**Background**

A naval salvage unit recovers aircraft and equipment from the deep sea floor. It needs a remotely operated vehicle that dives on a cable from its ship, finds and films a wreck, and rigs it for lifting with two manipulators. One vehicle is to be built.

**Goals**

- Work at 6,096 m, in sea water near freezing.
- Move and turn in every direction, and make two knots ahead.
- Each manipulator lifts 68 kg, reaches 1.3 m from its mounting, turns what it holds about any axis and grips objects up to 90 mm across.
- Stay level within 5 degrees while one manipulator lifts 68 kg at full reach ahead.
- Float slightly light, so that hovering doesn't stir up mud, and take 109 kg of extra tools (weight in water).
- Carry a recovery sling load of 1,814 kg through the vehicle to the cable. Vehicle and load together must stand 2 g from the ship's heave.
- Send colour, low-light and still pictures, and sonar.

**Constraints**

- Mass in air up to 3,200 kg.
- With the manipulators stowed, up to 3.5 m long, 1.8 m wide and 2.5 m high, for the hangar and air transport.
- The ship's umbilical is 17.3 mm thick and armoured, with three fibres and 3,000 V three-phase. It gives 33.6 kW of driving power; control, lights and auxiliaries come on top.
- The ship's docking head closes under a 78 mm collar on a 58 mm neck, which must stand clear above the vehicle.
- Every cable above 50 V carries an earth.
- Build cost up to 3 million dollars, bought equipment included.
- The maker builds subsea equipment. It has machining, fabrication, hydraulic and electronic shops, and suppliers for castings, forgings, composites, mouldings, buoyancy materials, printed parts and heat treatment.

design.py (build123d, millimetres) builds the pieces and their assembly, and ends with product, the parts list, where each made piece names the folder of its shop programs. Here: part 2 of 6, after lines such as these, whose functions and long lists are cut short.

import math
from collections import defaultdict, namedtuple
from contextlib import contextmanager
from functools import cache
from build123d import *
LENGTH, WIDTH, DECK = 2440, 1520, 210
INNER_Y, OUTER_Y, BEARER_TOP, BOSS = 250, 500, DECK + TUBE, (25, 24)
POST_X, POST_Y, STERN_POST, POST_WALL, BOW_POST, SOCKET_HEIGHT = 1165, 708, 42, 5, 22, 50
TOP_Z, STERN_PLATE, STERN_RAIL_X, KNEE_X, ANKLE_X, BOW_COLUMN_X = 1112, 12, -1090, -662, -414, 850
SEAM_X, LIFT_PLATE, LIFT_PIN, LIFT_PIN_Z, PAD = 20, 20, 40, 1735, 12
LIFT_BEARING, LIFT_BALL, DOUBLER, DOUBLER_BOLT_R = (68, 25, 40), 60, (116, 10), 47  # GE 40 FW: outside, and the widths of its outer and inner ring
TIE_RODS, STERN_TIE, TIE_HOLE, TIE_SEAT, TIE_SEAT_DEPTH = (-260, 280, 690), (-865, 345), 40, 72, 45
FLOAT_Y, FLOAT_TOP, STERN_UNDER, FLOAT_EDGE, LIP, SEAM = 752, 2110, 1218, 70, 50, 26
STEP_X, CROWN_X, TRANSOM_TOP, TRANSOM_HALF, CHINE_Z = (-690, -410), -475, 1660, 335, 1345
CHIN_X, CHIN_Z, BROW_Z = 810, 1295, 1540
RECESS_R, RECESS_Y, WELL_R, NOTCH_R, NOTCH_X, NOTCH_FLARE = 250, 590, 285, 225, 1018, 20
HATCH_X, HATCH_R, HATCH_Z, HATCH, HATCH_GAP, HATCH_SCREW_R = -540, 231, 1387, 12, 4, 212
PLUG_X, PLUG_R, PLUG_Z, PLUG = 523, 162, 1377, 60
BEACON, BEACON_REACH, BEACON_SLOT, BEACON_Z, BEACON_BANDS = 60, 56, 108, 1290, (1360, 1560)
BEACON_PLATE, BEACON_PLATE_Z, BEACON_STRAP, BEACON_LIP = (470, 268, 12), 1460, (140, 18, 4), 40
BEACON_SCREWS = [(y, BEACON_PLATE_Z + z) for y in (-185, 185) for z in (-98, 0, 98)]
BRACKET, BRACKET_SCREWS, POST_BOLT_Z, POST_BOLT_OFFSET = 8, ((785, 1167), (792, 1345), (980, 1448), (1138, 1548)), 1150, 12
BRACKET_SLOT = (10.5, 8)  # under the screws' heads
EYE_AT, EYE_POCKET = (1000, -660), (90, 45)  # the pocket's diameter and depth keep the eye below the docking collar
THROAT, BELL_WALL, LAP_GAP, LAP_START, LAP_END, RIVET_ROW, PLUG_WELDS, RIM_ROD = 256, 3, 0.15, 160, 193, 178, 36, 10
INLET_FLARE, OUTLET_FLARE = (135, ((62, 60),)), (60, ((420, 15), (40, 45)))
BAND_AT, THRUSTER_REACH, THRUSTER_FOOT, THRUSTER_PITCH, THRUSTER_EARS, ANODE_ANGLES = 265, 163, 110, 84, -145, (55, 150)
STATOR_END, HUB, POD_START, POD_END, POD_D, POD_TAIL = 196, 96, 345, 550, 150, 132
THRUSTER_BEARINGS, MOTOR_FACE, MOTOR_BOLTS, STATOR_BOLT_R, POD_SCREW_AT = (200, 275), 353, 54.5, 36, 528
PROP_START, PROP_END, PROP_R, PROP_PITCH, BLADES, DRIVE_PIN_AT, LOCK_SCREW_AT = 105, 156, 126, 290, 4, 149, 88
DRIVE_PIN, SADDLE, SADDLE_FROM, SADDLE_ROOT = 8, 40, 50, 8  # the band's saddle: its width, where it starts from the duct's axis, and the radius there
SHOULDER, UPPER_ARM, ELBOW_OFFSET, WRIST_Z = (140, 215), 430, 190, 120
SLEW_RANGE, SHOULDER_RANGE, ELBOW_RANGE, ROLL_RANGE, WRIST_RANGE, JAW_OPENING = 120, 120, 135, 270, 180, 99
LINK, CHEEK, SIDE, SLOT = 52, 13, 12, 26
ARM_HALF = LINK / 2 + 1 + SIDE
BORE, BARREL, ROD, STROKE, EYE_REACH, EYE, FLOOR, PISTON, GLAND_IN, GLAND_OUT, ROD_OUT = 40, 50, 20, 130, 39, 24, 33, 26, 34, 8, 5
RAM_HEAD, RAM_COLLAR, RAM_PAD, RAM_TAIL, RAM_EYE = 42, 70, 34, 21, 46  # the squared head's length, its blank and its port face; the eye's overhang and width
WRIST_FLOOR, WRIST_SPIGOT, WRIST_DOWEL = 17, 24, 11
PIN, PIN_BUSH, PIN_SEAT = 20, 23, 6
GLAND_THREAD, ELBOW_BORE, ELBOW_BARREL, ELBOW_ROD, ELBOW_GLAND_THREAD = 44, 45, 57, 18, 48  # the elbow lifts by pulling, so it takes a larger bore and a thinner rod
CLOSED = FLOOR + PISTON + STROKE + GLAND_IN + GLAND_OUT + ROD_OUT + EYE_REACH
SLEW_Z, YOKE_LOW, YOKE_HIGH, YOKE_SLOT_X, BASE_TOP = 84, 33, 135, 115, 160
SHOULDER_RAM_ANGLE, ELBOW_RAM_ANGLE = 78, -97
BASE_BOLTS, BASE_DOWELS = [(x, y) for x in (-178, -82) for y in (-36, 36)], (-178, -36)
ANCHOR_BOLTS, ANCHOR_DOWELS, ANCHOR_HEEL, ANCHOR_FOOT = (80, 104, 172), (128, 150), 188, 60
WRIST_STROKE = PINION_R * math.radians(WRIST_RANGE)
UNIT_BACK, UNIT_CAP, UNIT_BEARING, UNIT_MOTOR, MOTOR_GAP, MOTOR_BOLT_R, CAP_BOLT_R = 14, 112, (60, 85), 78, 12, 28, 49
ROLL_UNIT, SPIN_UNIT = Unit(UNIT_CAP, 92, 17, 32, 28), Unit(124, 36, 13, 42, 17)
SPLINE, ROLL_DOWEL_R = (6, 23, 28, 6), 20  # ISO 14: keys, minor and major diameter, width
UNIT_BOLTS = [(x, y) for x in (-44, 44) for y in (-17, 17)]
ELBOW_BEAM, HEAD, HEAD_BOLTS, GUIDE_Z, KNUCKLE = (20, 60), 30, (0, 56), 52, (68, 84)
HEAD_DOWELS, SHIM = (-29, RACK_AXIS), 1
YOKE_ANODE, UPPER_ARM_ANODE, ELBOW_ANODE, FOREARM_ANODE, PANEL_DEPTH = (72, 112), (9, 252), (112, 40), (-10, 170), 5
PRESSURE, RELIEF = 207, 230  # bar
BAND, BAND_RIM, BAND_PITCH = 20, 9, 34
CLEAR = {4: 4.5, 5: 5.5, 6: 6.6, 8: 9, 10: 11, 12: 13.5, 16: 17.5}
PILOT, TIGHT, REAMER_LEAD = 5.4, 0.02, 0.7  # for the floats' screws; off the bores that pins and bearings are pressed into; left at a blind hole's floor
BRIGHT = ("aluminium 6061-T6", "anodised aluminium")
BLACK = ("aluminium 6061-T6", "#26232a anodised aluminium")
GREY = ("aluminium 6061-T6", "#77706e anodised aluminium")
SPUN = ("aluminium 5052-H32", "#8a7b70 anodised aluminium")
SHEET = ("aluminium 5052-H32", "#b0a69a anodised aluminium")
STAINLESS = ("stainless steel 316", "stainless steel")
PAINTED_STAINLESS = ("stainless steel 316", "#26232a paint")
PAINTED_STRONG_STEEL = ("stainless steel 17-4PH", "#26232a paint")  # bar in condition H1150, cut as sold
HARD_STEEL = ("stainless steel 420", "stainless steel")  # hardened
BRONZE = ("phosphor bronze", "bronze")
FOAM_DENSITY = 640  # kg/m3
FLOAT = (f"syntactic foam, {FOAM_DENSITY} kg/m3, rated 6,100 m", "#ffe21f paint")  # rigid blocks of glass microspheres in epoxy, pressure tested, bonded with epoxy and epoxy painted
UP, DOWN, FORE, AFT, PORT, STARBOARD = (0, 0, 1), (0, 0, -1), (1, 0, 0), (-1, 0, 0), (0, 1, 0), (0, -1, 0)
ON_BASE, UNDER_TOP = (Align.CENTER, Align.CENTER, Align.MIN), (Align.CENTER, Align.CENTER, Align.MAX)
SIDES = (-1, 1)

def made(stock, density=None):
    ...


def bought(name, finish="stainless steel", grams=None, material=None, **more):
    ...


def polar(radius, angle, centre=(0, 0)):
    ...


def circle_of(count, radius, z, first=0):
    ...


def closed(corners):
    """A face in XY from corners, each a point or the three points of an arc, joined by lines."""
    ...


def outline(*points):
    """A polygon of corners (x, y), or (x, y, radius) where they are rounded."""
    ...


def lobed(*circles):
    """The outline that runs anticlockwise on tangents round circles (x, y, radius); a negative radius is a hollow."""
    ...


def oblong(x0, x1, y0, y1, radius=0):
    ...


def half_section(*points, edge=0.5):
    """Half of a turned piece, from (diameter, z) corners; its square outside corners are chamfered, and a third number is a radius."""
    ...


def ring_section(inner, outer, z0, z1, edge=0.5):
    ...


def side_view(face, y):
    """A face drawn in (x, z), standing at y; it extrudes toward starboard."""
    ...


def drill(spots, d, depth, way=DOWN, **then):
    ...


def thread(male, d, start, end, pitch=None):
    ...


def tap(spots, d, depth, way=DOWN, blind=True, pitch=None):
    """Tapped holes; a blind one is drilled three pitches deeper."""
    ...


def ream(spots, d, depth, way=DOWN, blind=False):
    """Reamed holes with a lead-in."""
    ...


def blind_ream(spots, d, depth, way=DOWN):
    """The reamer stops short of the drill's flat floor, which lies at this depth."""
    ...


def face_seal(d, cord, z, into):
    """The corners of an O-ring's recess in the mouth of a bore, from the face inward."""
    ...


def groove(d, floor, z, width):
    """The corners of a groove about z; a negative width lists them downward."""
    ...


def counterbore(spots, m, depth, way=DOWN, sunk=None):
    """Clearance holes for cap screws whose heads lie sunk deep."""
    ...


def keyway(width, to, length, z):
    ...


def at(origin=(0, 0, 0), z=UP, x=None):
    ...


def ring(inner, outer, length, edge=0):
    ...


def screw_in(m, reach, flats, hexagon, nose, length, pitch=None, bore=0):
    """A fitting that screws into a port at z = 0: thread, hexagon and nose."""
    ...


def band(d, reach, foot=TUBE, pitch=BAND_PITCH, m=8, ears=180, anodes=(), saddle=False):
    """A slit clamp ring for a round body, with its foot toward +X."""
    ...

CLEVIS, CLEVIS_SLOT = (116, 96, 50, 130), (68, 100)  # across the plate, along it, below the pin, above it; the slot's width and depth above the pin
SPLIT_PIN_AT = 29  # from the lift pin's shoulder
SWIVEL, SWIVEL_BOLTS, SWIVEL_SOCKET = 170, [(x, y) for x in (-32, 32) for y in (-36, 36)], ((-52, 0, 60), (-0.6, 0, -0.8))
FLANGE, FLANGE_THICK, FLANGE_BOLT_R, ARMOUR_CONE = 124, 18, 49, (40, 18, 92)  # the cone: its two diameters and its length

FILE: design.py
LIFT_BEARING_UNIT = "spherical plain bearing GE 40 FW, 40 x 68 x 40, stainless with PTFE liner, tilts 17 deg, 280 kN static"


@bought(LIFT_BEARING_UNIT, grams=290)
def make_lift_bearing_inner():
    with BuildPart() as part:
        Sphere(LIFT_BALL / 2)
        revolve(ring_section(LIFT_PIN, LIFT_BEARING[0], -LIFT_BEARING[2] / 2, LIFT_BEARING[2] / 2, edge=0), mode=Mode.INTERSECT)
    return part.part


@bought(LIFT_BEARING_UNIT, grams=250)
def make_lift_bearing_outer():
    outside, wide, _ = LIFT_BEARING
    with BuildPart() as part:
        revolve(ring_section(0, outside, -wide / 2, wide / 2))
        Sphere(LIFT_BALL / 2 + 0.05, mode=Mode.SUBTRACT)
    return part.part


@made(BRIGHT)
def make_lift_doubler():
    """One is screwed to each face of the lift plate; between them they hold the bearing's outer ring."""
    (outside, thick), seat, proud = DOUBLER, LIFT_BEARING[0] + 0.2, (LIFT_BEARING[1] - LIFT_PLATE) / 2
    with BuildPart() as part:
        revolve(half_section((seat, 0), (outside, 0), (outside, thick), (LIFT_BALL + 2, thick), (LIFT_BALL + 2, proud), (seat, proud)))
        counterbore(circle_of(4, DOUBLER_BOLT_R, thick, 45), 6, thick)
    return part.part


@made(STAINLESS)
def make_lift_spacer():
    """Keeps the bearing in the middle of the clevis, which then has room to lean 12 degrees fore and aft."""
    return ring(LIFT_PIN + 0.2, 46, (CLEVIS_SLOT[0] - LIFT_BEARING[2]) / 2 - 0.2, 0.5)


@made(STAINLESS)
def make_lift_clevis():
    (across, along, below, above), half, deep = CLEVIS, CLEVIS_SLOT[0] / 2, CLEVIS_SLOT[1]
    with BuildPart() as part:
        extrude(Plane.YZ * outline((-along / 2, -below, 30), (along / 2, -below, 30), (along / 2, above), (-along / 2, above)), across / 2, both=True)
        extrude(side_view(outline((-half, -below), (half, -below), (half, deep, 10.5), (-half, deep, 10.5)), along / 2), along, mode=Mode.SUBTRACT)
        ream([(across / 2, 0, 0)], LIFT_PIN, across, AFT)
        tap([(x, y, above) for x, y in SWIVEL_BOLTS], 12, 24)
    return part.part


@made(HARD_STEEL)
def make_lift_pin():
    """Lies at its full diameter in both cheeks; the nut seats on its shoulder and a split pin keeps the nut."""
    grip = CLEVIS[0] + 0.5
    with BuildPart() as part:
        revolve(half_section((0, -10), (52, -10), (52, 0), (LIFT_PIN - 0.15, 0), (LIFT_PIN - 0.15, grip), (19.6, grip, 0.8), (19.6, grip + 4, 0.8), (24, grip + 4), (24, grip + SPLIT_PIN_AT + 6), (0, grip + SPLIT_PIN_AT + 6)))
        thread(True, 24, (0, 0, grip + 4), (0, 0, grip + SPLIT_PIN_AT + 6))
        drill([(12, 0, grip + SPLIT_PIN_AT)], 5, 24, AFT)
    return part.part


@bought("split pin ISO 1234 5 x 40, 316", grams=7, set=True)
def make_split_pin():
    """Its legs are spread once it is in."""
    with BuildPart() as part:
        revolve(half_section((0, -28), (4.6, -28), (4.6, 0), (0, 0), edge=0))
        with Locations(*[Plane((0, 0, -26.5), z_dir=(side * 4, 0, -1)) for side in SIDES]):
            Cylinder(1.2, 13, align=ON_BASE)
        with Locations(at((0, 0, 3.5), PORT)):
            Torus(3.6, 1.2)
    return part.part


SWIVEL_UNIT = "load-bearing electro-optical swivel, 3.3 kV, 3 fibres, 100 kN, certified to break at no less than 232 kN, oil compensated, flanged spindle"


@bought(SWIVEL_UNIT, grams=5200)
def make_swivel_body():
    with BuildPart() as part:
        extrude(oblong(-CLEVIS[0] / 2, CLEVIS[0] / 2, -CLEVIS[1] / 2, CLEVIS[1] / 2, 8), 16)
        with Locations(at(*SWIVEL_SOCKET)):
            Cylinder(12, 55, align=UNDER_TOP)
        revolve(ring_section(0, 68, 16, SWIVEL))
        drill([(0, 0, SWIVEL)], 44.2, SWIVEL - 60)
        drill([(x, y, 16) for x, y in SWIVEL_BOLTS], CLEAR[12], 16)
    return part.part


@bought(SWIVEL_UNIT, grams=2900)
def make_swivel_spindle():
    face, pilot = SWIVEL + 4 + FLANGE_THICK, ARMOUR_CONE[0] - 0.1
    with BuildPart() as part:
        revolve(half_section((0, 60.1), (44, 60.1), (44, SWIVEL + 4), (FLANGE, SWIVEL + 4), (FLANGE, face), (pilot, face), (pilot, face + 2), (0, face + 2)))
        tap(circle_of(6, FLANGE_BOLT_R, face), 12, FLANGE_THICK, blind=False)
    return part.part


@made(STAINLESS)
def make_termination():
    """Six M12 screws, set with locking compound, hold it on the swivel's flange, so the cable's twist can't undo it. The armour of the 17.3 mm umbilical
    is potted in its cone, over five diameters long. The docking head's dogs close under its shoulder, above the floats."""
    (wide, narrow, long), neck, shoulder, top = ARMOUR_CONE, 58, 82, 130
    with BuildPart() as part:
        revolve(half_section((wide, 0), (FLANGE, 0), (FLANGE, FLANGE_THICK), (neck, FLANGE_THICK, 4), (neck, shoulder, 3), (78, shoulder), (78, shoulder + 14), (40, top), (narrow, top), (narrow, long + 2), (wide, 2)))
        drill(circle_of(6, FLANGE_BOLT_R, 0), CLEAR[12], FLANGE_THICK, UP)
    return part.part


# ---------------------------------------------------------------- Floats

def hatch_outline(inset):
    """The arched stern hatch in (x, z); its foot follows the float's underside."""
    radius = HATCH_R - inset
    aft, fore = HATCH_X - radius, HATCH_X + radius
    return outline((aft, STERN_UNDER), (STEP_X[0], STERN_UNDER), (STEP_X[1], TOP_Z), (fore, TOP_Z), (fore, HATCH_Z + radius, radius), (aft, HATCH_Z + radius, radius))


def arch(x, z, radius, foot):
    return outline((x - radius, foot), (x + radius, foot), (x + radius, z + radius, radius), (x - radius, z + radius, radius))


HATCH_SCREWS = [polar(HATCH_SCREW_R, 180 * k / 7, (HATCH_X, HATCH_Z)) for k in range(8)] + [(HATCH_X + side * HATCH_SCREW_R, HATCH_Z - drop) for side, drop in ((-1, 100), (1, 100), (1, 200))]
TRIM_POCKET_R, TRIM_POCKET = 192, 70
SLOPE = Vector(TRANSOM_TOP - FLOAT_TOP, 0, CROWN_X + LENGTH / 2).normalized()
STERN_TIE_SEAT = TRANSOM_TOP - (STERN_TIE[0] + LENGTH / 2) * SLOPE.X / SLOPE.Z - TIE_SEAT_DEPTH


def facet(side):
    """The plane that cuts the stern float's upper corner away."""
    chine, transom, crown = Vector(-LENGTH / 2, side * FLOAT_Y, CHINE_Z), Vector(-LENGTH / 2, side * TRANSOM_HALF, TRANSOM_TOP), Vector(CROWN_X, side * FLOAT_Y, FLOAT_TOP)
    return Plane(chine, z_dir=(transom - chine).cross(crown - chine) * side)


def recess(side):
    return outline(*[(SEAM_X + x, side * y, *r) for x, y, *r in ((-RECESS_R, 900), (-RECESS_R, RECESS_Y - RECESS_R, RECESS_R), (RECESS_R, RECESS_Y - RECESS_R, RECESS_R), (RECESS_R, 900))])


def cut_upright(face):
    extrude(Plane.XY.offset(TOP_Z - 10) * face, FLOAT_TOP - TOP_Z + 20, dir=UP, mode=Mode.SUBTRACT)


def cut_recesses(part):
    """The two side recesses with their rounded lips."""
    for side in SIDES:
        cut_upright(recess(side))
    on_wall = lambda p: abs(math.hypot(p.X - SEAM_X, min(abs(p.Y) - RECESS_Y, 0)) - RECESS_R) < 0.01
    on_skin = lambda p: p.Z > FLOAT_TOP - FLOAT_EDGE or abs(p.Y) > FLOAT_Y - 0.01
    fillet([edge for edge in part.edges() if all(on_wall(edge @ k) and on_skin(edge @ k) for k in (0.2, 0.5, 0.8))], LIP)


def tie_holes(spots, seat, foot=TOP_Z):
    middle = (seat + foot) / 2
    drill([(x, y, seat) for x, y in spots], TIE_HOLE, seat - middle)
    drill([(x, y, foot) for x, y in spots], TIE_HOLE, middle - foot, UP)
    drill([(x, y, FLOAT_TOP) for x, y in spots], TIE_SEAT, FLOAT_TOP - seat)


@made(FLOAT, FOAM_DENSITY)
def make_stern_float():
    aft, half, top = FLOAT_EDGE - LENGTH / 2, FLOAT_Y - FLOAT_EDGE, FLOAT_TOP - FLOAT_EDGE
    with BuildPart() as part:
        extrude(side_view(oblong(aft, SEAM_X, TOP_Z, top), half), 2 * half)
        for plane in (Plane((CROWN_X, 0, FLOAT_TOP), z_dir=SLOPE), facet(-1), facet(1)):
            split(bisect_by=plane.offset(-FLOAT_EDGE), keep=Keep.BOTTOM)
        offset(amount=FLOAT_EDGE, kind=Kind.ARC)
        extrude(side_view(outline((-LENGTH, STERN_UNDER), (STEP_X[0], STERN_UNDER), (STEP_X[1], TOP_Z), (SEAM_X - SEAM / 2, TOP_Z), (SEAM_X - SEAM / 2, 2 * FLOAT_TOP), (-LENGTH, 2 * FLOAT_TOP)), WIDTH), 2 * WIDTH, mode=Mode.INTERSECT)
        cut_recesses(part)
        drill([(SEAM_X, 0, FLOAT_TOP)], 2 * WELL_R, FLOAT_TOP - TOP_Z)
        cut_upright(oblong(-LENGTH, BEACON_SLOT - LENGTH / 2, -BEACON_SLOT / 2, BEACON_SLOT / 2, BEACON_SLOT / 2 - 4))
        on_slot = lambda p: abs(p.Y) < BEACON_SLOT and p.X < BEACON_SLOT - LENGTH / 2 + 1 and (p.X < 0.01 - LENGTH / 2 or p.Z > TRANSOM_TOP - FLOAT_EDGE) and p.Z > STERN_UNDER + 1
        fillet([edge for edge in part.edges() if all(on_slot(edge @ k) for k in (0.05, 0.5, 0.95))], BEACON_LIP)
        for side in SIDES:
            for radius, depth in ((HATCH_R, HATCH), (TRIM_POCKET_R, TRIM_POCKET)):  # the pocket behind the hatch
                extrude(side_view(arch(HATCH_X, HATCH_Z, radius, TOP_Z - 10), side * FLOAT_Y), depth, dir=(0, -side, 0), mode=Mode.SUBTRACT)
            drill([(x, side * (FLOAT_Y - HATCH), z) for x, z in HATCH_SCREWS], PILOT, 45, (0, -side, 0))
        drill([(-LENGTH / 2, y, z) for y, z in BEACON_SCREWS], PILOT, 45, FORE)
        tie_holes([(STERN_TIE[0], side * STERN_TIE[1]) for side in SIDES], STERN_TIE_SEAT, STERN_UNDER)
        tie_holes([(TIE_RODS[0], side * INNER_Y) for side in SIDES], FLOAT_TOP - TIE_SEAT_DEPTH)
    return part.part


@made(FLOAT, FOAM_DENSITY)
def make_bow_float():
    fore, half, top = LENGTH / 2 - FLOAT_EDGE, FLOAT_Y - FLOAT_EDGE, FLOAT_TOP - FLOAT_EDGE
    with BuildPart() as part:
        extrude(side_view(oblong(SEAM_X, fore, TOP_Z, top), half), 2 * half)
        offset(amount=FLOAT_EDGE, kind=Kind.ARC)
        extrude(side_view(outline((SEAM_X + SEAM / 2, TOP_Z), (CHIN_X, TOP_Z), (CHIN_X, CHIN_Z, 20), (LENGTH / 2, BROW_Z), (LENGTH, BROW_Z), (LENGTH, 2 * FLOAT_TOP), (SEAM_X + SEAM / 2, 2 * FLOAT_TOP)), WIDTH), 2 * WIDTH, mode=Mode.INTERSECT)
        cut_recesses(part)
        drill([(SEAM_X, 0, FLOAT_TOP)], 2 * WELL_R, FLOAT_TOP - TOP_Z)
        cut_upright(lobed((NOTCH_X, 0, NOTCH_R), (NOTCH_X + NOTCH_R * 2, 0, NOTCH_R * (1 + 2 * math.sin(math.radians(NOTCH_FLARE))))))  # for the pitch thruster
        for side in SIDES:
            extrude(side_view(arch(PLUG_X, PLUG_Z, PLUG_R, TOP_Z - 10), side * FLOAT_Y), PLUG, dir=(0, -side, 0), mode=Mode.SUBTRACT)
            drill([(x, side * FLOAT_Y, z) for x, z in BRACKET_SCREWS], PILOT, 48, (0, -side, 0))
        drill([(*EYE_AT, FLOAT_TOP - EYE_POCKET[1])], PILOT, 48)
        drill([(*EYE_AT, FLOAT_TOP)], *EYE_POCKET)
        tie_holes([(x, side * INNER_Y) for x in TIE_RODS[1:] for side in SIDES], FLOAT_TOP - TIE_SEAT_DEPTH)
    return part.part


@made(("HDPE", "#ffe21f plastic"))
def make_stern_hatch():
    with BuildPart() as part:
        with BuildSketch():
            add(hatch_outline(HATCH_GAP))
            for k in (-1, 0, 1):
                add(Pos(HATCH_X, HATCH_Z) * oblong(HATCH_R - 58, HATCH_R + 40, -18, 18, 17).rotate(Axis.Z, 90 + k * 180 / 7), mode=Mode.SUBTRACT)
        extrude(amount=HATCH)
        drill([(x, z, HATCH) for x, z in HATCH_SCREWS], 7, HATCH)
    return part.part


@made(FLOAT, FOAM_DENSITY)
def make_bow_plug():
    with BuildPart() as part:
        extrude(arch(0, PLUG_Z, PLUG_R - HATCH_GAP, TOP_Z), PLUG)
    return part.part


@made(("HDPE", "#3a3a48 plastic"))
def make_beacon_plate():
    wide, high, thick = BEACON_PLATE
    with BuildPart() as part:
        extrude(oblong(-wide / 2, wide / 2, -high / 2, high / 2, 40), thick)
        drill([(y, z - BEACON_PLATE_Z, thick) for y, z in BEACON_SCREWS], 7, thick)
        drill([(side * BAND_PITCH / 2, z - BEACON_PLATE_Z, thick) for side in SIDES for z in BEACON_BANDS], CLEAR[8], thick)
    return part.part


@made(BRIGHT)
def make_beacon_strap():
    """Spreads the pull of a band's screws over the plastic plate."""
    long, wide, thick = BEACON_STRAP
    with BuildPart() as part:
        extrude(oblong(-long / 2, long / 2, -wide / 2, wide / 2, 6), thick)
        drill([(side * BAND_PITCH / 2, 0, thick) for side in SIDES], CLEAR[8], thick)
    return part.part


@made(BRIGHT)
def make_beacon_band():
    return band(BEACON, BEACON_REACH - 4)


BEACON_UNIT = "acoustic beacon 37.5 kHz, 6,100 m, with its own battery"


@bought(BEACON_UNIT, "#d8391c paint", 2200)
def make_beacon():
    return ring(0, BEACON, 412, 2)


@bought(BEACON_UNIT, "#6d6866 plastic", 700)
def make_beacon_head():
    with BuildPart() as part:
        revolve(half_section((0, 0), (92, 0, 3), *groove(92, 96, 11, 5), *groove(92, 96, 59, 5), (92, 70, 3), (0, 70)))
    return part.part


BRACKET_BEND, BRACKET_FLANGE = 12, 105
BRACKET_Z = (TOP_Z + 4, 1593)
BRACKET_END = LENGTH / 2 + BRACKET

def bracket_face():
    """The side of a bow corner bracket in (x, z), up to where its bend starts. The screws' slots point to one middle, so that the float can shrink under it at depth."""
    bend = BRACKET_END - BRACKET - BRACKET_BEND
    side = outline((752, BRACKET_Z[0], 20), (bend, BRACKET_Z[0]), (bend, BRACKET_Z[1]), (1140, BRACKET_Z[1], 30), (752, 1378, 40))
    (long, wide), middle = BRACKET_SLOT, (Vector(BRACKET_SCREWS[0]) + Vector(BRACKET_SCREWS[-1])) / 2
    for x, z in BRACKET_SCREWS:
        angle = math.degrees(math.atan2(z - middle.Y, x - middle.X))
        side -= lobed(*[(*polar(end * (long - wide) / 2, angle, (x, z)), wide / 2) for end in SIDES])
    return side - outline((843, 1208, 12), (1122, 1208, 12), (1122, 1472, 12), (843, 1308, 12))


def corner_bracket(side):
    """The inside of its side lies on y = 0."""
    inside, outside = BRACKET_END - BRACKET, BRACKET_END
    bend = inside - BRACKET_BEND
    with BuildPart() as part:
        extrude(side_view(bracket_face(), 0), BRACKET)
        extrude(Plane.XY.offset(BRACKET_Z[0]) * outline((bend, -BRACKET), (outside, -BRACKET, BRACKET_BEND + BRACKET), (outside, BRACKET_FLANGE), (inside, BRACKET_FLANGE), (inside, 0, BRACKET_BEND), (bend, 0)), BRACKET_Z[1] - BRACKET_Z[0])
        if side > 0:
            mirror(about=Plane.XZ, mode=Mode.REPLACE)
        drill([(POST_X + side * POST_BOLT_OFFSET, 0, POST_BOLT_Z)], CLEAR[10], BRACKET, (0, side, 0))
    return part.part


@made(SHEET)
def make_starboard_bracket():
    return corner_bracket(-1)


@made(SHEET)
def make_port_bracket():
    return corner_bracket(1)


@made(BRIGHT)
def make_post_block():
    """Takes the head of a bow post; Y points to the bracket."""
    reach = FLOAT_Y - POST_Y
    with BuildPart() as part:
        extrude(oblong(-20, 24, -32, reach, 5), 22, both=True)
        ream([(0, 0, 22)], BOW_POST + 0.2, 44)
        drill([(POST_BOLT_OFFSET, reach, 0)], CLEAR[10], reach + 10, STARBOARD)
        tap([(POST_BOLT_OFFSET, -32, 0)], 10, 22, PORT, blind=False)
    return part.part


@made(STAINLESS)
def make_tie_washer():
    with BuildPart() as part:
        revolve(half_section((17, -6), (TIE_HOLE - 0.6, -6), (TIE_HOLE - 0.6, 0), (TIE_SEAT - 4, 0), (TIE_SEAT - 4, 6), (17, 6)))
    return part.part


@bought("screw eye 6.3 x 40 with collar, 316", grams=60)
def make_tag_eye():
    with BuildPart() as part:
        revolve(half_section((0, -40), (6.3, -40), (6.3, 0), (30, 0), (30, 4), (12, 9), (0, 9), edge=0))
        with Locations(at((0, 0, 23), PORT)):
            Torus(15, 4.5)
        thread(True, 6.3, (0, 0, 0), (0, 0, -40), -2.8)
    return part.part


# ---------------------------------------------------------------- Thruster: axis Z, the outlet's mouth at 0

def flare(radius, shape, out=0):
    """The line of a bell's inside, or of a skin so far out from it, from its throat: a point, then the three points of each arc."""
    straight, arcs = shape
    here, heading, line = (radius + out, straight), 0, [[Vector(radius + out, 0)]]
    for bend, sweep in arcs:
        centre = polar(bend - out, -heading, here)
        points = [polar(bend - out, 180 - heading - sweep * k, centre) for k in (0, 0.5, 1)]
        line.append([Vector(p) for p in points])
        here, heading = points[-1], heading + sweep
    return line


def bell_section(radius, shape):
    return Plane.XZ * closed(flare(radius, shape) + [corner[::-1] for corner in reversed(flare(radius, shape, BELL_WALL))])


INLET_R, OUTLET_R = THROAT / 2, THROAT / 2 + BELL_WALL + LAP_GAP


def drill_round(count, radius, z, d, depth, first=0):
    for x, y, _ in circle_of(count, 1, 0, first):
        drill([(x * radius, y * radius, z)], d, depth, (-x, -y, 0))


@made(SPUN)
def make_inlet_bell():
    with BuildPart() as part:
        revolve(bell_section(INLET_R, INLET_FLARE))
        drill_round(4, INLET_R + BELL_WALL, RIVET_ROW - LAP_START, CLEAR[6], 2 * BELL_WALL, 45)
    return part.part


@made(SPUN)
def make_outlet_bell():
    """Laps over the inlet bell: four of the holes take the stator's screws, the others are plug welded."""
    with BuildPart() as part:
        revolve(bell_section(OUTLET_R, OUTLET_FLARE))
        drill_round(PLUG_WELDS, OUTLET_R + BELL_WALL, LAP_END - RIVET_ROW, CLEAR[6], 2 * BELL_WALL, 45)
    return part.part


RIM_R, RIM_AT, _ = flare(OUTLET_R, OUTLET_FLARE, BELL_WALL + RIM_ROD / 2)[-1][-1]


@made(SPUN)
def make_duct_rim():
    """A hoop of rod, welded behind the outlet's lip: it stiffens the mouth and takes the knocks."""
    with BuildPart() as part:
        Torus(RIM_R, RIM_ROD / 2)
    return part.part


@made(("aluminium 6061-T6", "#b5a89b anodised aluminium"))
def make_thruster_band():
    """On the frame's side it widens to a saddle, which leads the thrust's moment into the foot"""
    return band(THROAT + 2 * BELL_WALL, THRUSTER_REACH, THRUSTER_FOOT, THRUSTER_PITCH, 10, THRUSTER_EARS, ANODE_ANGLES, saddle=True)


@made(GREY)
def make_stator():
    """Four vanes that carry the pod in the duct; the hub holds the shaft seal and closes the bearing bore."""
    vane, tip = 14, THROAT / 2 - 0.1
    with BuildPart() as part:
        with BuildSketch(Plane.XY.offset(LAP_START)) as plan:
            Rectangle(THROAT, vane, rotation=45)
            Rectangle(THROAT, vane, rotation=-45)
            Circle(tip, mode=Mode.INTERSECT)
            Circle(HUB / 2)
            fillet([v for v in plan.vertices() if math.hypot(v.X, v.Y) < HUB], 9)
        extrude(amount=STATOR_END - LAP_START)
        revolve(ring_section(0, 51.95, STATOR_END, THRUSTER_BEARINGS[0], edge=0))
        drill([(0, 0, THRUSTER_BEARINGS[0])], 25.5, THRUSTER_BEARINGS[0] - LAP_START)
        drill([(0, 0, THRUSTER_BEARINGS[0])], 44, 3)
        ream([(0, 0, LAP_START)], 40, 8, UP)
        counterbore(circle_of(4, STATOR_BOLT_R, LAP_START), 6, STATOR_END - LAP_START, UP, 18)
        for x, y, _ in circle_of(4, 1, 0, 45):
            tap([(x * tip, y * tip, RIVET_ROW)], 6, 16, (-x, -y, 0))
    return part.part


@made(BLACK)
def make_bearing_housing():
    """Stands full of oil from the motor's case, between an O-ring at each end"""
    shoulder = THRUSTER_BEARINGS[1] + 15
    with BuildPart() as part:
        revolve(half_section(*reversed(face_seal(52 - TIGHT, 2, STATOR_END, 1)), (HUB, STATOR_END), (HUB, 235), (POD_D, 330), (POD_D, POD_START), (139.9, POD_START), (139.9, MOTOR_FACE),
                             *face_seal(80, 2, MOTOR_FACE, -1), (80, 305), (45, 305), (45, shoulder), (52 - TIGHT, shoulder), edge=0.3))  # ISO 3019-2 pilot, 80
        tap(circle_of(4, STATOR_BOLT_R, STATOR_END), 6, 14, UP)
        tap(circle_of(2, MOTOR_BOLTS, MOTOR_FACE), 10, 18)
    return part.part


SHAFT_END, SOCKET_DEPTH, THRUSTER_KEYWAY = 335, 24, (5, 9.8, 22)


@made(STAINLESS)
def make_propeller_shaft():
    aft, fore = THRUSTER_BEARINGS
    with BuildPart() as part:
        revolve(half_section((0, 78), (16, 78), (16, 101), (13, 101), (13, PROP_START + 1), (19.9, PROP_START + 1), (19.9, PROP_END), (24.95, PROP_END), (24.95, aft - 2), (25.01, aft - 1),
                             (25.01, aft + 15), (31, aft + 15), (31, fore), (25.01, fore), (25.01, fore + 16), (24.95, fore + 17), (24.95, SHAFT_END), (0, SHAFT_END)))
        thread(True, 16, (0, 0, 78), (0, 0, 101))
        ream([(0, 0, SHAFT_END)], 15, SOCKET_DEPTH + 4)
        keyway(*THRUSTER_KEYWAY, SHAFT_END - THRUSTER_KEYWAY[2])
        ream([(10, 0, DRIVE_PIN_AT)], DRIVE_PIN - TIGHT, 20, AFT)
    return part.part


@made(("PA12", "#3b3b40 plastic"))
def make_propeller():
    middle, sweep_height, slot = (PROP_START + PROP_END) / 2, 40, DRIVE_PIN / 2 + 0.2
    with BuildPart() as blade:
        for radius, thick in ((30, 14), (65, 11), (98, 8), (PROP_R + 4, 5)):
            angle = math.atan2(PROP_PITCH, 2 * math.pi * radius)
            with BuildSketch(Plane((radius, 0, middle), x_dir=(0, math.cos(angle), math.sin(angle)), z_dir=FORE)):
                Ellipse(min(sweep_height / math.sin(angle), 125) / 2, thick / 2)
        loft()
    with BuildPart() as part:
        with PolarLocations(0, BLADES):
            add(blade.part)
        revolve(ring_section(0, 2 * PROP_R, 0, 300, edge=0), mode=Mode.INTERSECT)
        revolve(ring_section(0, HUB - 6, PROP_START, PROP_END, edge=1))
        drill([(0, 0, PROP_END)], 20.3, PROP_END - PROP_START)
        extrude(Plane.XY.offset(DRIVE_PIN_AT - DRIVE_PIN / 2 - 1) * oblong(-26, 26, -slot, slot), 13, mode=Mode.SUBTRACT)
    return part.part


@made(GREY)
def make_spinner():
    """The propeller nut; a tommy bar tightens it and a set screw locks it."""
    with BuildPart() as part:
        revolve(half_section((0, 8), (16, 8), (20, 26), (62, 40, 30), (HUB - 6, PROP_START), (0, PROP_START)))
        tap([(0, 0, PROP_START)], 16, 30)
        drill([(40, 0, 56)], 8, 80, AFT)
        drill([(45, 0, LOCK_SCREW_AT)], CLEAR[6], 24, AFT)
        tap([(21, 0, LOCK_SCREW_AT)], 6, 14, AFT, blind=False)
    return part.part


@made(("acetal (POM)", "#3a2f30 plastic"))
def make_pod_cover():
    with BuildPart() as part:
        revolve(half_section((140, POD_START), (POD_D, POD_START), (POD_TAIL, POD_END, 8), (84, POD_END), (84, POD_END - 8), (120, POD_END - 8), (120, POD_SCREW_AT - 14), (140, MOTOR_FACE + 12)))
        drill_round(4, POD_D / 2, POD_SCREW_AT, CLEAR[5], 20, 45)
        drill_round(4, POD_D / 2, POD_SCREW_AT, 11, POD_D / 2 - 65.5, 45)
    return part.part


THRUSTER_MOTOR = "hydraulic piston motor 16 cm3, 250 bar, ISO 3019-2 flange 80, rear ports and case drain, case open at the shaft end"
MOTOR_PORTS, MOTOR_PORT_END, MOTOR_DRAIN, MOTOR_BLEED = ((20, -14), (20, 14)), POD_END + 45, (-4, 28, POD_END + 12), (-18, 0, POD_END + 12)


@bought(THRUSTER_MOTOR, "#8d9094 paint", 5400)
def make_thruster_motor():
    rear = POD_END - 8.5
    with BuildPart() as part:
        revolve(half_section((15.2, MOTOR_FACE - 8), (79.95, MOTOR_FACE - 8), (79.95, MOTOR_FACE), (128, MOTOR_FACE), (128, MOTOR_FACE + 14), (84, MOTOR_FACE + 14), (84, POD_SCREW_AT - 12),
                             (119.8, POD_SCREW_AT - 12), (119.8, rear), (80, rear), (80, POD_END + 12), (0, POD_END + 12), (0, MOTOR_FACE + 60.2), (15.2, MOTOR_FACE + 60.2)))
        with Locations(*[(x, y, POD_END + 12) for x, y in MOTOR_PORTS]):
            Cylinder(11, MOTOR_PORT_END - POD_END - 12, align=ON_BASE)
        drill(circle_of(2, MOTOR_BOLTS, MOTOR_FACE + 14), CLEAR[10], 14)
        for x, y, _ in circle_of(4, 1, 0, 45):
            tap([(x * 59.9, y * 59.9, POD_SCREW_AT)], 5, 12, (-x, -y, 0), blind=False)
        tap([MOTOR_BLEED], 14, 12, blind=False)
        tap([MOTOR_DRAIN], 10, 10, blind=False, pitch=1)
        drill([MOTOR_DRAIN], 5, MOTOR_DRAIN[2] - MOTOR_FACE + 8)
    return part.part


def keyed_shaft(d, tip, end, key, key_top, key_length):
    with BuildPart() as part:
        revolve(ring_section(0, d, min(tip, end), max(tip, end)))
        start = tip + 4 if tip < end else tip - 4 - key_length
        extrude(Plane.XY.offset(start) * oblong(0, key_top, -key / 2, key / 2), key_length)
    return part.part


@bought(THRUSTER_MOTOR, grams=140)
def make_thruster_motor_shaft():
    return keyed_shaft(14.97, SHAFT_END - SOCKET_DEPTH, MOTOR_FACE + 60, 4.97, 9.5, 18)


@bought("air bleed cap M14x1.5", "#e8401c plastic", 25)
def make_bleed_cap():
    return screw_in(14, 10, 20, 6, 30, 42)


@bought("BEARING 6205")
def make_thruster_bearing_inner():
    return ring(25, 33.6, 15, 0)


@bought("BEARING 6205")
def make_thruster_bearing_outer():
    return ring(34.2, 52, 15)


@bought("pressure-rated rotary shaft seal 25 x 40 x 7, 5 bar, FKM", "black rubber", 9, "rubber FKM")
def make_thruster_seal():
    return ring(25, 40, 7)


# ---------------------------------------------------------------- Arm: cylinders and pins

def linkage(swing):
    """Crank radius and anchor distance with which a cylinder's whole stroke swings a joint by so much."""
    product = ((CLOSED + STROKE) ** 2 - CLOSED ** 2) / (4 * math.sin(math.radians(swing / 2)))
    squares = ((CLOSED + STROKE) ** 2 + CLOSED ** 2) / 2
    total, difference = math.sqrt(squares + 2 * product), math.sqrt(squares - 2 * product)
    return (total - difference) / 2, (total + difference) / 2


SLEW_LINKAGE, SHOULDER_LINKAGE, ELBOW_LINKAGE = linkage(SLEW_RANGE), linkage(SHOULDER_RANGE), linkage(ELBOW_RANGE)
SHOULDER_CRANK = polar(SHOULDER_LINKAGE[0], SHOULDER_RAM_ANGLE - 90 - SHOULDER_RANGE / 2, SHOULDER)
SHOULDER_ANCHOR = polar(SHOULDER_LINKAGE[1], SHOULDER_RAM_ANGLE)
ELBOW_CRANK = polar(ELBOW_LINKAGE[0], ELBOW_RAM_ANGLE - 90 - ELBOW_RANGE / 2)
ELBOW_ANCHOR = polar(ELBOW_LINKAGE[1], ELBOW_RAM_ANGLE, (0, UPPER_ARM))
SLEW_STOP = polar(LINK / 2 + 8.03, 90 - SLEW_RANGE / 2, polar(70, 180 - SLEW_RANGE / 2))  # inboard, where the yoke's tail ends its swing
STUD, RAM_SPEED = 18, 33
RAM_PUSH, RAM_PULL, ELBOW_PULL = (round(PRESSURE / 10 * math.pi / 4 * (bore ** 2 - rod ** 2), -2) for bore, rod in ((BORE, 0), (BORE, ROD), (ELBOW_BORE, ELBOW_ROD)))


def stud(z):
    """The corners of an M14 stud with a rounded relief that stands on a face at z, from the face to the axis."""
    thread(True, 14, (0, 0, z + 4.5), (0, 0, z + STUD))
    return [(11.8, z, 1), (11.8, z + 4.5, 1), (14, z + 4.5), (14, z + STUD), (0, z + STUD)]


def barrel_mouth(ram):
    return ram.floor + PISTON + ram.stroke + GLAND_IN


def barrel_ports(ram):
    """One in the solid base and one over the gland's necked nose, so that the piston's seal passes neither."""
    return [(ram.outside / 2 - SPOT_FACE, 0, ram.floor - 9), (RAM_PAD, 0, barrel_mouth(ram) - GLAND_IN + 5)]


Ram = namedtuple("Ram", "bore outside rod screw floor stroke")  # screw: the gland's thread; floor: from the eye or the spigot's shoulder
RAM, WRIST_RAM = Ram(BORE, BARREL, ROD, GLAND_THREAD, FLOOR, STROKE), Ram(BORE, BARREL, ROD, GLAND_THREAD, WRIST_FLOOR, WRIST_STROKE)
ELBOW_RAM = Ram(ELBOW_BORE, ELBOW_BARREL, ELBOW_ROD, ELBOW_GLAND_THREAD, FLOOR, STROKE)
SPOT_FACE, PISTON_SEAL_SEAT, ROD_SEAL, WIPER = 1.2, (15.5, 21.9), (5, 4.5), (8, 5)  # rod seal and wiper: how much wider than the rod, and how long
GLAND_NECK, GLAND_SCREW = 3, 15  # under the flange: the neck, whose O-ring keeps the sea out of the thread, and the thread's end
GLAND_GROOVE_END, GLAND_RING_ROOM, GLAND_LIP = -21, 4, 1.5  # the static seal's groove ends past the barrel's lead-in; the O-ring's share of it, and the lip ahead
BACKUP_RING = (5, 1.25)  # JIS B 2407, G series: how much smaller than the bore its inside and the groove's floor are, and its thickness
SCARF = (22, 0.1)  # the back-up ring's cut: its angle to the face, and its width
BACKUP_RING_AT = GLAND_GROOVE_END - BACKUP_RING[1]
GLAND_RING_AT = BACKUP_RING_AT - GLAND_RING_ROOM / 2


def ram_head(ram):
    """The back, port face and sides of a barrel's squared head."""
    return -ram.outside / 2 - 1, RAM_PAD, -LINK / 2, LINK / 2


def barrel_section(ram):
    """A barrel as it leaves the lathe."""
    bore, outside, _, screw, floor, _ = ram
    mouth = barrel_mouth(ram)
    end = mouth - GLAND_SCREW
    if ram is WRIST_RAM:
        foot = [(0, -WRIST_SPIGOT), (WRIST_SPIGOT - 0.04, -WRIST_SPIGOT), (WRIST_SPIGOT - 0.04, 0), (outside, 0)]
    else:
        foot = [(0, -RAM_TAIL), (outside - 8, -RAM_TAIL), (outside, 4 - RAM_TAIL)]
    return half_section(*foot, (outside, mouth - RAM_HEAD), (RAM_COLLAR, mouth - RAM_HEAD), (RAM_COLLAR, mouth), (screw + 0.2, mouth), (screw + 0.2, mouth - GLAND_NECK + 0.5), (screw, mouth - GLAND_NECK),
                        *groove(screw, screw + 0.6, end - 1, -4)[:3], (bore + 1.5, end - 3), (bore, end - 5), (bore, floor), (0, floor))


def barrel(ram):
    """Eye, head and ports are cut in one piece, so they stand square to each other. It is stainless, which bears the bronze gland in the sea."""
    mouth, (rear, front) = barrel_mouth(ram), barrel_ports(ram)
    with BuildPart() as part:
        revolve(barrel_section(ram))
        extrude(Plane.XY.offset(-2 * WRIST_SPIGOT) * oblong(*ram_head(ram)), mouth + 2 * WRIST_SPIGOT, dir=UP, mode=Mode.INTERSECT)
        thread(False, ram.screw, (0, 0, mouth - GLAND_NECK), (0, 0, mouth - GLAND_SCREW + 1), 1.5)
        drill([(0, 0, ram.floor)], 16, 12)
        drill([(ram.outside / 2, 0, rear[2])], 15, SPOT_FACE, AFT)
        for port, depth in ((rear, rear[0] - 4), (front, RAM_PAD - ram.bore / 2 + 1)):
            tap([port], 10, 9.5, AFT, blind=False, pitch=1)
            drill([port], 9, 11.1, AFT)
            drill([port], 4, depth, AFT)
        if ram is WRIST_RAM:
            drill([(0, WRIST_SPIGOT / 2, -WRIST_DOWEL)], 10.05, WRIST_SPIGOT, STARBOARD)
        else:
            for side in SIDES:
                drill([(0, side * LINK / 2, 0)], 32, (LINK - RAM_EYE) / 2, (0, -side, 0))
            ream([(0, RAM_EYE / 2, 0)], PIN_BUSH, RAM_EYE, STARBOARD)
    return part.part


def seal_seat(bore):
    """The corners of the piston's seat for its seal and the two guide rings."""
    (seal, rings), middle = PISTON_SEAL_SEAT, PISTON / 2
    return [(bore - 4, middle - rings / 2), *groove(bore - 4, bore - 8, middle, seal), (bore - 4, middle + rings / 2)]


def piston_rod(ram):
    """The piston runs on its guide rings, half a millimetre clear of the bore"""
    end, land, seat = PISTON + ram.stroke + GLAND_IN + GLAND_OUT + ROD_OUT, ram.bore - 1, seal_seat(ram.bore)
    with BuildPart() as part:
        revolve(half_section((0, 0), (land, 0), (land, seat[0][1]), *seat, (land, seat[-1][1]), (land, PISTON), (ram.rod - 0.05, PISTON, 1), (ram.rod - 0.05, end), *stud(end), edge=0.3))
    return part.part


def rod_gland(ram):
    """Its flange seats at z = 0; a pin spanner takes the two holes. It holds the rod seal, the wiper, and an O-ring with a back-up ring on the thread's side"""
    bore, _, rod, screw, _, _ = ram
    fit, nose, wiper_d, wiper_z = bore - 0.06, bore - 8, rod + WIPER[0], GLAND_OUT - WIPER[1]
    wide = GLAND_RING_ROOM + BACKUP_RING[1]
    lip, seat = GLAND_GROOVE_END - wide - GLAND_LIP, groove(fit, bore - BACKUP_RING[0], GLAND_GROOVE_END - wide / 2, wide)
    with BuildPart() as part:
        revolve(half_section((rod, 1.5 - GLAND_IN), (rod + 3, -GLAND_IN), (nose, -GLAND_IN), (nose, lip), (fit, lip), *seat, (fit, -GLAND_SCREW), (screw, -GLAND_SCREW),
                             (screw, -GLAND_NECK), (screw - 2.4, -GLAND_NECK), (screw - 2.4, 0), (LINK, 0), (LINK, GLAND_OUT), (wiper_d, GLAND_OUT), (wiper_d, wiper_z), (rod, wiper_z),
                             *groove(rod, rod + ROD_SEAL[0], -ROD_SEAL[1] / 2, -ROD_SEAL[1]), edge=0.3))
        thread(True, screw, (0, 0, -GLAND_NECK), (0, 0, -GLAND_SCREW), 1.5)
        drill(circle_of(2, 20, GLAND_OUT, 90), 4, 4)
    return part.part


@made(PAINTED_STAINLESS)
def make_barrel():
    return barrel(RAM)


@made(PAINTED_STRONG_STEEL)
def make_elbow_barrel():
    """Two flats let it lie in the upper arm's channel; the thin wall under them takes the stronger steel."""
    return barrel(ELBOW_RAM)


@made(STAINLESS)
def make_wrist_barrel():
    return barrel(WRIST_RAM)


@made(HARD_STEEL)
def make_piston_rod():
    return piston_rod(RAM)


@made(HARD_STEEL)
def make_elbow_rod():
    return piston_rod(ELBOW_RAM)


@made(HARD_STEEL)
def make_wrist_rod():
    return piston_rod(WRIST_RAM)


@made(BRONZE)
def make_gland():
    return rod_gland(RAM)


@made(BRONZE)
def make_elbow_gland():
    return rod_gland(ELBOW_RAM)


def piston_seal(bore):
    seat, middle = seal_seat(bore), PISTON / 2
    with BuildPart() as part:
        revolve(half_section(*seat, (bore - 0.04, seat[-1][1]), (bore - 0.04, middle + 4), (bore + 1.3, middle + 2), (bore + 1.3, middle - 2), (bore - 0.04, middle - 4), (bore - 0.04, seat[0][1]), edge=0))
    return part.part


def lip_ring(rod, wider, length):
    """Its lips, at z = 0, are drawn into the rod and the groove."""
    middle, outside = rod + wider / 2, rod + wider
    with BuildPart() as part:
        revolve(half_section((rod - 0.6, 0), (middle - 1, 0), (middle, 2), (middle + 1, 0), (outside + 0.4, 0), (outside, 2), (outside, length), (rod, length), (rod, 2), edge=0))
    return part.part


@bought("compact piston seal 40 x 32 x 15.5 with back-up and two guide rings, 400 bar, NBR", "black rubber", 11, "rubber NBR")
def make_piston_seal():
    return piston_seal(BORE)


@bought("compact piston seal 45 x 37 x 15.5 with back-up and two guide rings, 400 bar, NBR", "black rubber", 13, "rubber NBR")
def make_elbow_piston_seal():
    return piston_seal(ELBOW_BORE)


@bought("fabric-backed rod seal 20 x 25 x 4.5, 250 bar, NBR", "black rubber", 0.9, "rubber NBR")
def make_rod_seal():
    return lip_ring(ROD, *ROD_SEAL)


@bought("fabric-backed rod seal 18 x 23 x 4.5, 250 bar, NBR", "black rubber", 0.8, "rubber NBR")
def make_elbow_rod_seal():
    return lip_ring(ELBOW_ROD, *ROD_SEAL)


@bought("press-in rod wiper 20 x 28 x 5, NBR", "black rubber", 3, "rubber NBR")
def make_wiper():
    return lip_ring(ROD, *WIPER)


@bought("press-in rod wiper 18 x 26 x 5, NBR", "black rubber", 3, "rubber NBR")
def make_elbow_wiper():
    return lip_ring(ELBOW_ROD, *WIPER)


def backup_ring(bore, play=0):
    """Its scarf cut lets it spring over the gland's lip"""
    (smaller, thick), (angle, gap) = BACKUP_RING, SCARF
    with BuildPart() as part:
        revolve(ring_section(bore - smaller, bore - play, 0, thick, edge=0))
        with Locations(Pos(bore / 2 - smaller / 4, 0, thick / 2) * Rot(angle, 0, 0)):
            Box(smaller, 4 * thick, gap, mode=Mode.SUBTRACT)
    return part.part


@bought("scarf-cut back-up ring 35 x 40 x 1.25, size G35 of JIS B 2407, PEEK", "#b9a98c plastic", 0.5, "PEEK", flexible=True)
def make_backup_ring():
    return backup_ring(BORE)


@bought("scarf-cut back-up ring 40 x 45 x 1.25, size G40 of JIS B 2407, PEEK", "#b9a98c plastic", 0.55, "PEEK", flexible=True)
def make_elbow_backup_ring():
    return backup_ring(ELBOW_BORE)


RAM_PIECES = {RAM: (make_barrel, make_piston_rod, make_gland, make_piston_seal, make_rod_seal, make_wiper, make_backup_ring),
              ELBOW_RAM: (make_elbow_barrel, make_elbow_rod, make_elbow_gland, make_elbow_piston_seal, make_elbow_rod_seal, make_elbow_wiper, make_elbow_backup_ring),
              WRIST_RAM: (make_wrist_barrel, make_wrist_rod, make_gland, make_piston_seal, make_rod_seal, make_wiper, make_backup_ring)}


@made(STAINLESS)
def make_cylinder_eye():
    with BuildPart() as part:
        extrude(side_view(lobed((0, 0, 21), (12, EYE_REACH - 1, 1), (-12, EYE_REACH - 1, 1)), EYE / 2), EYE)
        ream([(0, EYE / 2, 0)], PIN_BUSH, EYE, STARBOARD)
        tap([(0, 0, EYE_REACH)], 14, STUD + 2)
    return part.part


@bought("filament-wound composite bush 20 x 23 x 25, 140 MPa", "#55524e plastic", 5)
def make_eye_bush():
    return ring(PIN + 0.03, PIN_BUSH, 25, 0.2)


@bought("filament-wound composite bush 20 x 23 x 53, 140 MPa", "#55524e plastic", 10)
def make_long_eye_bush():
    return ring(PIN + 0.03, PIN_BUSH, 53, 0.2)


def flanged_bush(bore, outside, flange, length):
    with BuildPart() as part:
        revolve(half_section((bore, -length), (outside, -length), (outside, 0), (flange, 0), (flange, 0.9), (bore, 0.9), edge=0.2))
    return part.part


@bought("filament-wound composite flanged bush 20 x 23 x 13, 140 MPa", "#55524e plastic", 3)
def make_joint_bush():
    return flanged_bush(PIN + 0.03, PIN_BUSH, 30, 12)


@bought("filament-wound composite flanged bush 25 x 28 x 31, 140 MPa", "#55524e plastic", 9)
def make_slew_bush():
    return flanged_bush(25.03, 28, 40, 30)


PIN_KEY, PIN_THREAD, SLEW_PIN_THREAD, SLEW_PIN_SEAT = 10, (12, 1), (20, 1.5), 14


def pivot_pin(d, grip, tail, screw):
    """A flush pin that bears with its full diameter in both lugs; the threaded tail only keeps it in, with locking compound. A hexagon key turns it."""
    (m, pitch), seat = screw, tail - grip
    relief, core = seat - 1.5 * pitch - 0.2, m - 1.5 * pitch
    with BuildPart() as part:
        revolve(half_section((0, -grip), (m, -grip), (m, relief), (core, relief), (core, seat), (d - 2, seat), (d - 0.04, seat + 1), (d - 0.04, 0), (0, 0), edge=0.4))
        thread(True, m, (0, 0, relief), (0, 0, -grip), pitch)
        drill([(0, 0, 0)], PIN_KEY, PIN_KEY + 1)
        with BuildSketch():
            RegularPolygon(PIN_KEY / 2, 6, major_radius=False)
        extrude(amount=2 - PIN_KEY, mode=Mode.SUBTRACT)
    return part.part


@made(HARD_STEEL)
def make_crank_pin():
    return pivot_pin(PIN, LINK, CHEEK - PIN_SEAT, PIN_THREAD)


@made(HARD_STEEL)
def make_joint_pin():
    return pivot_pin(PIN, 2 * ARM_HALF, SIDE - PIN_SEAT, PIN_THREAD)


@made(HARD_STEEL)
def make_slew_pin():
    return pivot_pin(25, BASE_TOP - 4, YOKE_LOW - 5 - SLEW_PIN_SEAT, SLEW_PIN_THREAD)


def pin_holes(spots, grip, lug, way=STARBOARD):
    """From spots on the near lug: bored on into the far lug, whose rest is tapped."""
    ream(spots, PIN, grip - lug + PIN_SEAT, way)
    tap([Vector(spot) + Vector(way) * grip for spot in spots], PIN_THREAD[0], lug - PIN_SEAT, -Vector(way), blind=False, pitch=PIN_THREAD[1])


def anode_seat(spot, half):
    """The bushes insulate the links from each other, so each has its own anode, in a bare thread"""
    tap([(spot[0], -half, spot[1])], 6, 10, PORT)


def bush_seats(x, z, half):
    for side in SIDES:
        ream([(x, side * half, z)], PIN_BUSH, CHEEK, (0, -side, 0))


# ---------------------------------------------------------------- Arm: links

@made(BRIGHT)
def make_arm_base():
    """Two dowels take the slew cylinder's force, and four screws its moment"""
    half, nose, throat, back, heel = 55, 34, -110, -150, -200
    low, high = YOKE_LOW - 1, YOKE_HIGH + 1
    with BuildPart() as part:
        extrude(side_view(outline((heel, 0), (nose, 0), (nose, low), (throat, low, 11), (throat, high, 11), (nose, high), (nose, BASE_TOP), (back, BASE_TOP, 16), (back, low, 11), (heel, low)), half), 2 * half)
        extrude(outline((heel, -half), (-40, -half), (nose, -18), (nose, 18), (-40, half), (heel, half)), BASE_TOP, mode=Mode.INTERSECT)
        blind_ream([(0, 0, BASE_TOP)], 25, BASE_TOP - low + SLEW_PIN_SEAT)
        tap([(0, 0, 0)], SLEW_PIN_THREAD[0], low - SLEW_PIN_SEAT, UP, blind=False)
        counterbore([(x, y, low) for x, y in BASE_BOLTS], 12, low)
        ream([(x, 0, 0) for x in BASE_DOWELS], 16.02, low, UP)
        drill([(x, y, BASE_TOP) for x, y in BASE_BOLTS + [(-SLEW_LINKAGE[0], 0)] if x > back], PIN + 2, BASE_TOP - high)
    return part.part


@made(BRIGHT)
def make_slew_anchor():
    """Two dowels take the cylinder's force, and three screws on a long foot its moment"""
    low, high, half, nose, throat, back = SLEW_Z - ARM_HALF + SIDE, SLEW_Z + ARM_HALF, 24, -22, 34, 60
    with BuildPart() as part:
        extrude(side_view(outline((nose, 0), (ANCHOR_HEEL, 0), (ANCHOR_HEEL, ANCHOR_FOOT), (back, ANCHOR_FOOT, 9), (back, high, 20), (nose, high), (nose, high - SIDE), (throat, high - SIDE, 9), (throat, low, 9), (nose, low)), half), 2 * half)
        ream([(0, 0, high)], PIN, high - low + PIN_SEAT)
        tap([(0, 0, low - PIN_SEAT)], PIN_THREAD[0], 9, pitch=PIN_THREAD[1])
        counterbore([(x, 0, ANCHOR_FOOT) for x in ANCHOR_BOLTS], 12, ANCHOR_FOOT)
        ream([(x, 0, 0) for x in ANCHOR_DOWELS], 16, ANCHOR_FOOT, UP)
    return part.part


@made(BLACK)
def make_yoke():
    half, tail, crank = LINK / 2, -SLEW_LINKAGE[0] - 21, -SLEW_LINKAGE[0]
    low, high = SLEW_Z - half, SLEW_Z + half
    with BuildPart() as part:
        with BuildSketch(Plane.XZ):
            add(lobed((tail, low, 0), (-35, low - 9, -9), (-26, YOKE_LOW, 0), (70, YOKE_LOW + 20, 20), (*SHOULDER_CRANK, 22), (*SHOULDER, 32), (42, YOKE_HIGH + 12, -12), (-26, YOKE_HIGH, 0), (-35, high + 9, -9), (tail, high, 0)))
            add(oblong(tail - 20, 36, low + CHEEK, high - CHEEK, 12), mode=Mode.SUBTRACT)
        extrude(amount=half, both=True)
        extrude(side_view(oblong(YOKE_SLOT_X, 2 * SHOULDER[0], 0, 2 * SHOULDER[1]), SLOT / 2), SLOT, mode=Mode.SUBTRACT)
        ream([(0, 0, YOKE_HIGH)], 28, 40)
        ream([(0, 0, YOKE_LOW)], 28, 40, UP)
        pin_holes([(crank, 0, high)], LINK, CHEEK, DOWN)
        bush_seats(*SHOULDER, half)
        anode_seat(YOKE_ANODE, half)
        pin_holes([(SHOULDER_CRANK[0], half, SHOULDER_CRANK[1])], LINK, CHEEK)
    return part.part

@made(BLACK)
def make_upper_arm():
    """An H section: the elbow cylinder lies in its back channel, the shoulder cylinder in its front one."""
    gap, web, web_z = ARM_HALF - SIDE, (3, 15), (66, UPPER_ARM - 62)
    panels = [((-38, 130), (18, 130), (34, 200), (-34, 200)), ((-33, 214), (37, 214), (52, 290), (-28, 290)), ((-27, 304), (40, 304), (26, 380), (-23, 380))]
    with BuildPart() as part:
        extrude(side_view(lobed((0, 0, 32), (72, 110, -40), (*SHOULDER_ANCHOR, 22), (0, UPPER_ARM, 36), (*ELBOW_ANCHOR, 22)), ARM_HALF), 2 * ARM_HALF)
        for x0, x1 in ((-100, web[0]), (web[1], 100)):
            extrude(side_view(oblong(x0, x1, -50, UPPER_ARM + 50), gap), 2 * gap, mode=Mode.SUBTRACT)
        for z0, z1 in ((-80, web_z[0]), (web_z[1], UPPER_ARM + 80)):
            extrude(Plane.YZ * oblong(-gap, gap, z0, z1, 10.5), 50, both=True, mode=Mode.SUBTRACT)
        for side in SIDES:
            for panel in panels:
                extrude(side_view(outline(*[(*p, 9) for p in panel]), side * ARM_HALF), PANEL_DEPTH, dir=(0, -side, 0), mode=Mode.SUBTRACT)
        anode_seat(UPPER_ARM_ANODE, ARM_HALF - PANEL_DEPTH)
        pin_holes([(x, ARM_HALF, z) for x, z in ((0, 0), (0, UPPER_ARM), SHOULDER_ANCHOR, ELBOW_ANCHOR)], 2 * ARM_HALF, SIDE)
    return part.part


@made(GREY)
def make_elbow():
    half, (under, over), end = LINK / 2, ELBOW_BEAM, ELBOW_OFFSET + UNIT_CAP / 2
    with BuildPart() as part:
        extrude(side_view(lobed((0, 0, 32), (110, under - 20, -20), (end, under, 0), (end - 14, over - 14, 14), (70, over + 40, -40), (*ELBOW_CRANK, 21)), half), LINK)
        extrude(side_view(oblong(-80, 24, -60, 120), SLOT / 2), SLOT, mode=Mode.SUBTRACT)
        bush_seats(0, 0, half)
        pin_holes([(ELBOW_CRANK[0], half, ELBOW_CRANK[1])], LINK, CHEEK)
        anode_seat(ELBOW_ANODE, half)
        counterbore([(ELBOW_OFFSET + x, y, over) for x, y in UNIT_BOLTS], 8, over - under, sunk=16)
        ream([(ELBOW_OFFSET, 0, under)], 24, 4, UP)
    return part.part


def first_bearing(unit):
    return UNIT_BACK + unit.motor + MOTOR_GAP


def unit_mouth(unit):
    """From the first bearing, as is the shaft's nose."""
    return unit.span + unit.bearing + 4


def unit_nose(unit):
    return unit_mouth(unit) + 17


JOURNAL, SLEEVE, SLEEVE_PITCH, ROTARY_SEAL = 66, 28, 9.4, (73.5, 3.2)
SLEEVE_MIDDLE = (SPIN_UNIT.bearing + SPIN_UNIT.span) / 2
SLEEVE_SEALS, SLEEVE_PORTS = [SLEEVE_MIDDLE + k * SLEEVE_PITCH for k in (-1, 0, 1)], [SLEEVE_MIDDLE + side * SLEEVE_PITCH / 2 for side in SIDES]
MOTOR_PORT_ANGLES, SLEEVE_PORT_ANGLES, MOTOR_RING_AT = (70, 110), (75, 105), 5


def unit_ports(unit):
    """Height and angle of the housing's own ports: the jaw's two in the wrist, then the drain of the bearing room."""
    seat = first_bearing(unit)
    return [(seat + z, angle) for z, angle in zip(SLEEVE_PORTS, SLEEVE_PORT_ANGLES) if unit is SPIN_UNIT] + [(seat - MOTOR_GAP / 2, 90)]


def unit_housing(unit):
    """The motor's adapters pass through two windows into the motor itself. O-rings at its nose and under the cap close the bearing room, which drains to the reservoir"""
    outside, seat, room, outer = unit.outside, first_bearing(unit), UNIT_MOTOR + 0.2, UNIT_BEARING[1] - TIGHT
    mouth = seat + unit_mouth(unit)
    with BuildPart() as part:
        revolve(half_section((0, -3), (23.95, -3), (23.95, 0), (outside, 0), (outside, mouth - 12), (UNIT_CAP - 0.2, mouth), *face_seal(outer, 1.5, mouth, -1), (outer, seat), (room, seat),
                             *groove(room, UNIT_MOTOR + 3.2, UNIT_BACK + unit.motor - MOTOR_RING_AT, -2.6), (room, UNIT_BACK), (0, UNIT_BACK), edge=0.3))
        tap([(x, y, 0) for x, y in UNIT_BOLTS], 8, 17, UP)
        counterbore(circle_of(2, MOTOR_BOLT_R, 0), 6, UNIT_BACK, UP)
        ream(circle_of(2, MOTOR_BOLT_R, 0, 90), 8 - TIGHT, UNIT_BACK, UP)
        tap(circle_of(4, CAP_BOLT_R, mouth, 45), 6, 13)
        for angle in MOTOR_PORT_ANGLES:
            drill([(*polar(outside / 2, angle), UNIT_BACK + unit.motor / 2)], 14, outside / 2 - 37, (*polar(-1, angle), 0))
        for z, angle in unit_ports(unit):
            way = (*polar(-1, angle), 0)
            drill([(*polar(outside / 2, angle), z)], 15, 1, way)
            tap([(*polar(outside / 2 - 1, angle), z)], 10, 9.5, way, pitch=1)
            drill([(*polar(outside / 2, angle), z)], 3, outside / 2 - 38, way)
    return part.part


@made(BLACK)
def make_roll_housing():
    return unit_housing(ROLL_UNIT)


@made(("aluminium 6061-T6", "#a8988a anodised aluminium"))
def make_wrist_housing():
    return unit_housing(SPIN_UNIT)


@made(BRIGHT)
def make_bearing_cap():
    with BuildPart() as part:
        revolve(half_section((77, SHIM - 4), (UNIT_BEARING[1] - 0.05, SHIM - 4), (UNIT_BEARING[1] - 0.05, 0), (UNIT_CAP, 0), (UNIT_CAP, 12), (72, 12), (72, 4), (61, 4), (61, -1), (77, -1)))
        counterbore(circle_of(4, CAP_BOLT_R, 12, 45), 6, 12)
    return part.part


@bought("laminated stainless shim ring 77 x 84.8 x 1, peels in 0.05", grams=8)
def make_bearing_shim():
    """Peeled at assembly until the cap, seated on its O-ring, leaves the bearings 0 to 0.05 of preload"""
    return ring(77, UNIT_BEARING[1] - 0.2, SHIM)


def spline_keys(play=0):
    """The straight-sided keys of the motors' spline, as one face."""
    keys, _, major, width = SPLINE
    key = oblong(play - major / 2, major / 2 - play, (play - width) / 2, (width - play) / 2)
    return key + [key.rotate(Axis.Z, 360 * k / keys) for k in range(1, keys // 2)]


def unit_shaft(unit, *nose):
    """The output shaft of a rotary unit, from its first bearing at z = 0, with the motor's splined socket."""
    d, wide, span, back = UNIT_BEARING[0], unit.bearing, unit.span, 2 - MOTOR_GAP
    revolve(half_section((0, back), (d - 0.1, back), (d - 0.1, -2), (d + 0.01, -1), (d + 0.01, wide), (JOURNAL, wide), (JOURNAL, span), (d + 0.01, span), (d + 0.01, span + wide + 1),
                         (d - 0.05, span + wide + 2), (d - 0.05, unit_nose(unit)), *nose))
    drill([(0, 0, back)], SPLINE[1], unit.spline + 2, UP)
    extrude(Plane.XY.offset(back) * spline_keys(), unit.spline, dir=UP, mode=Mode.SUBTRACT)
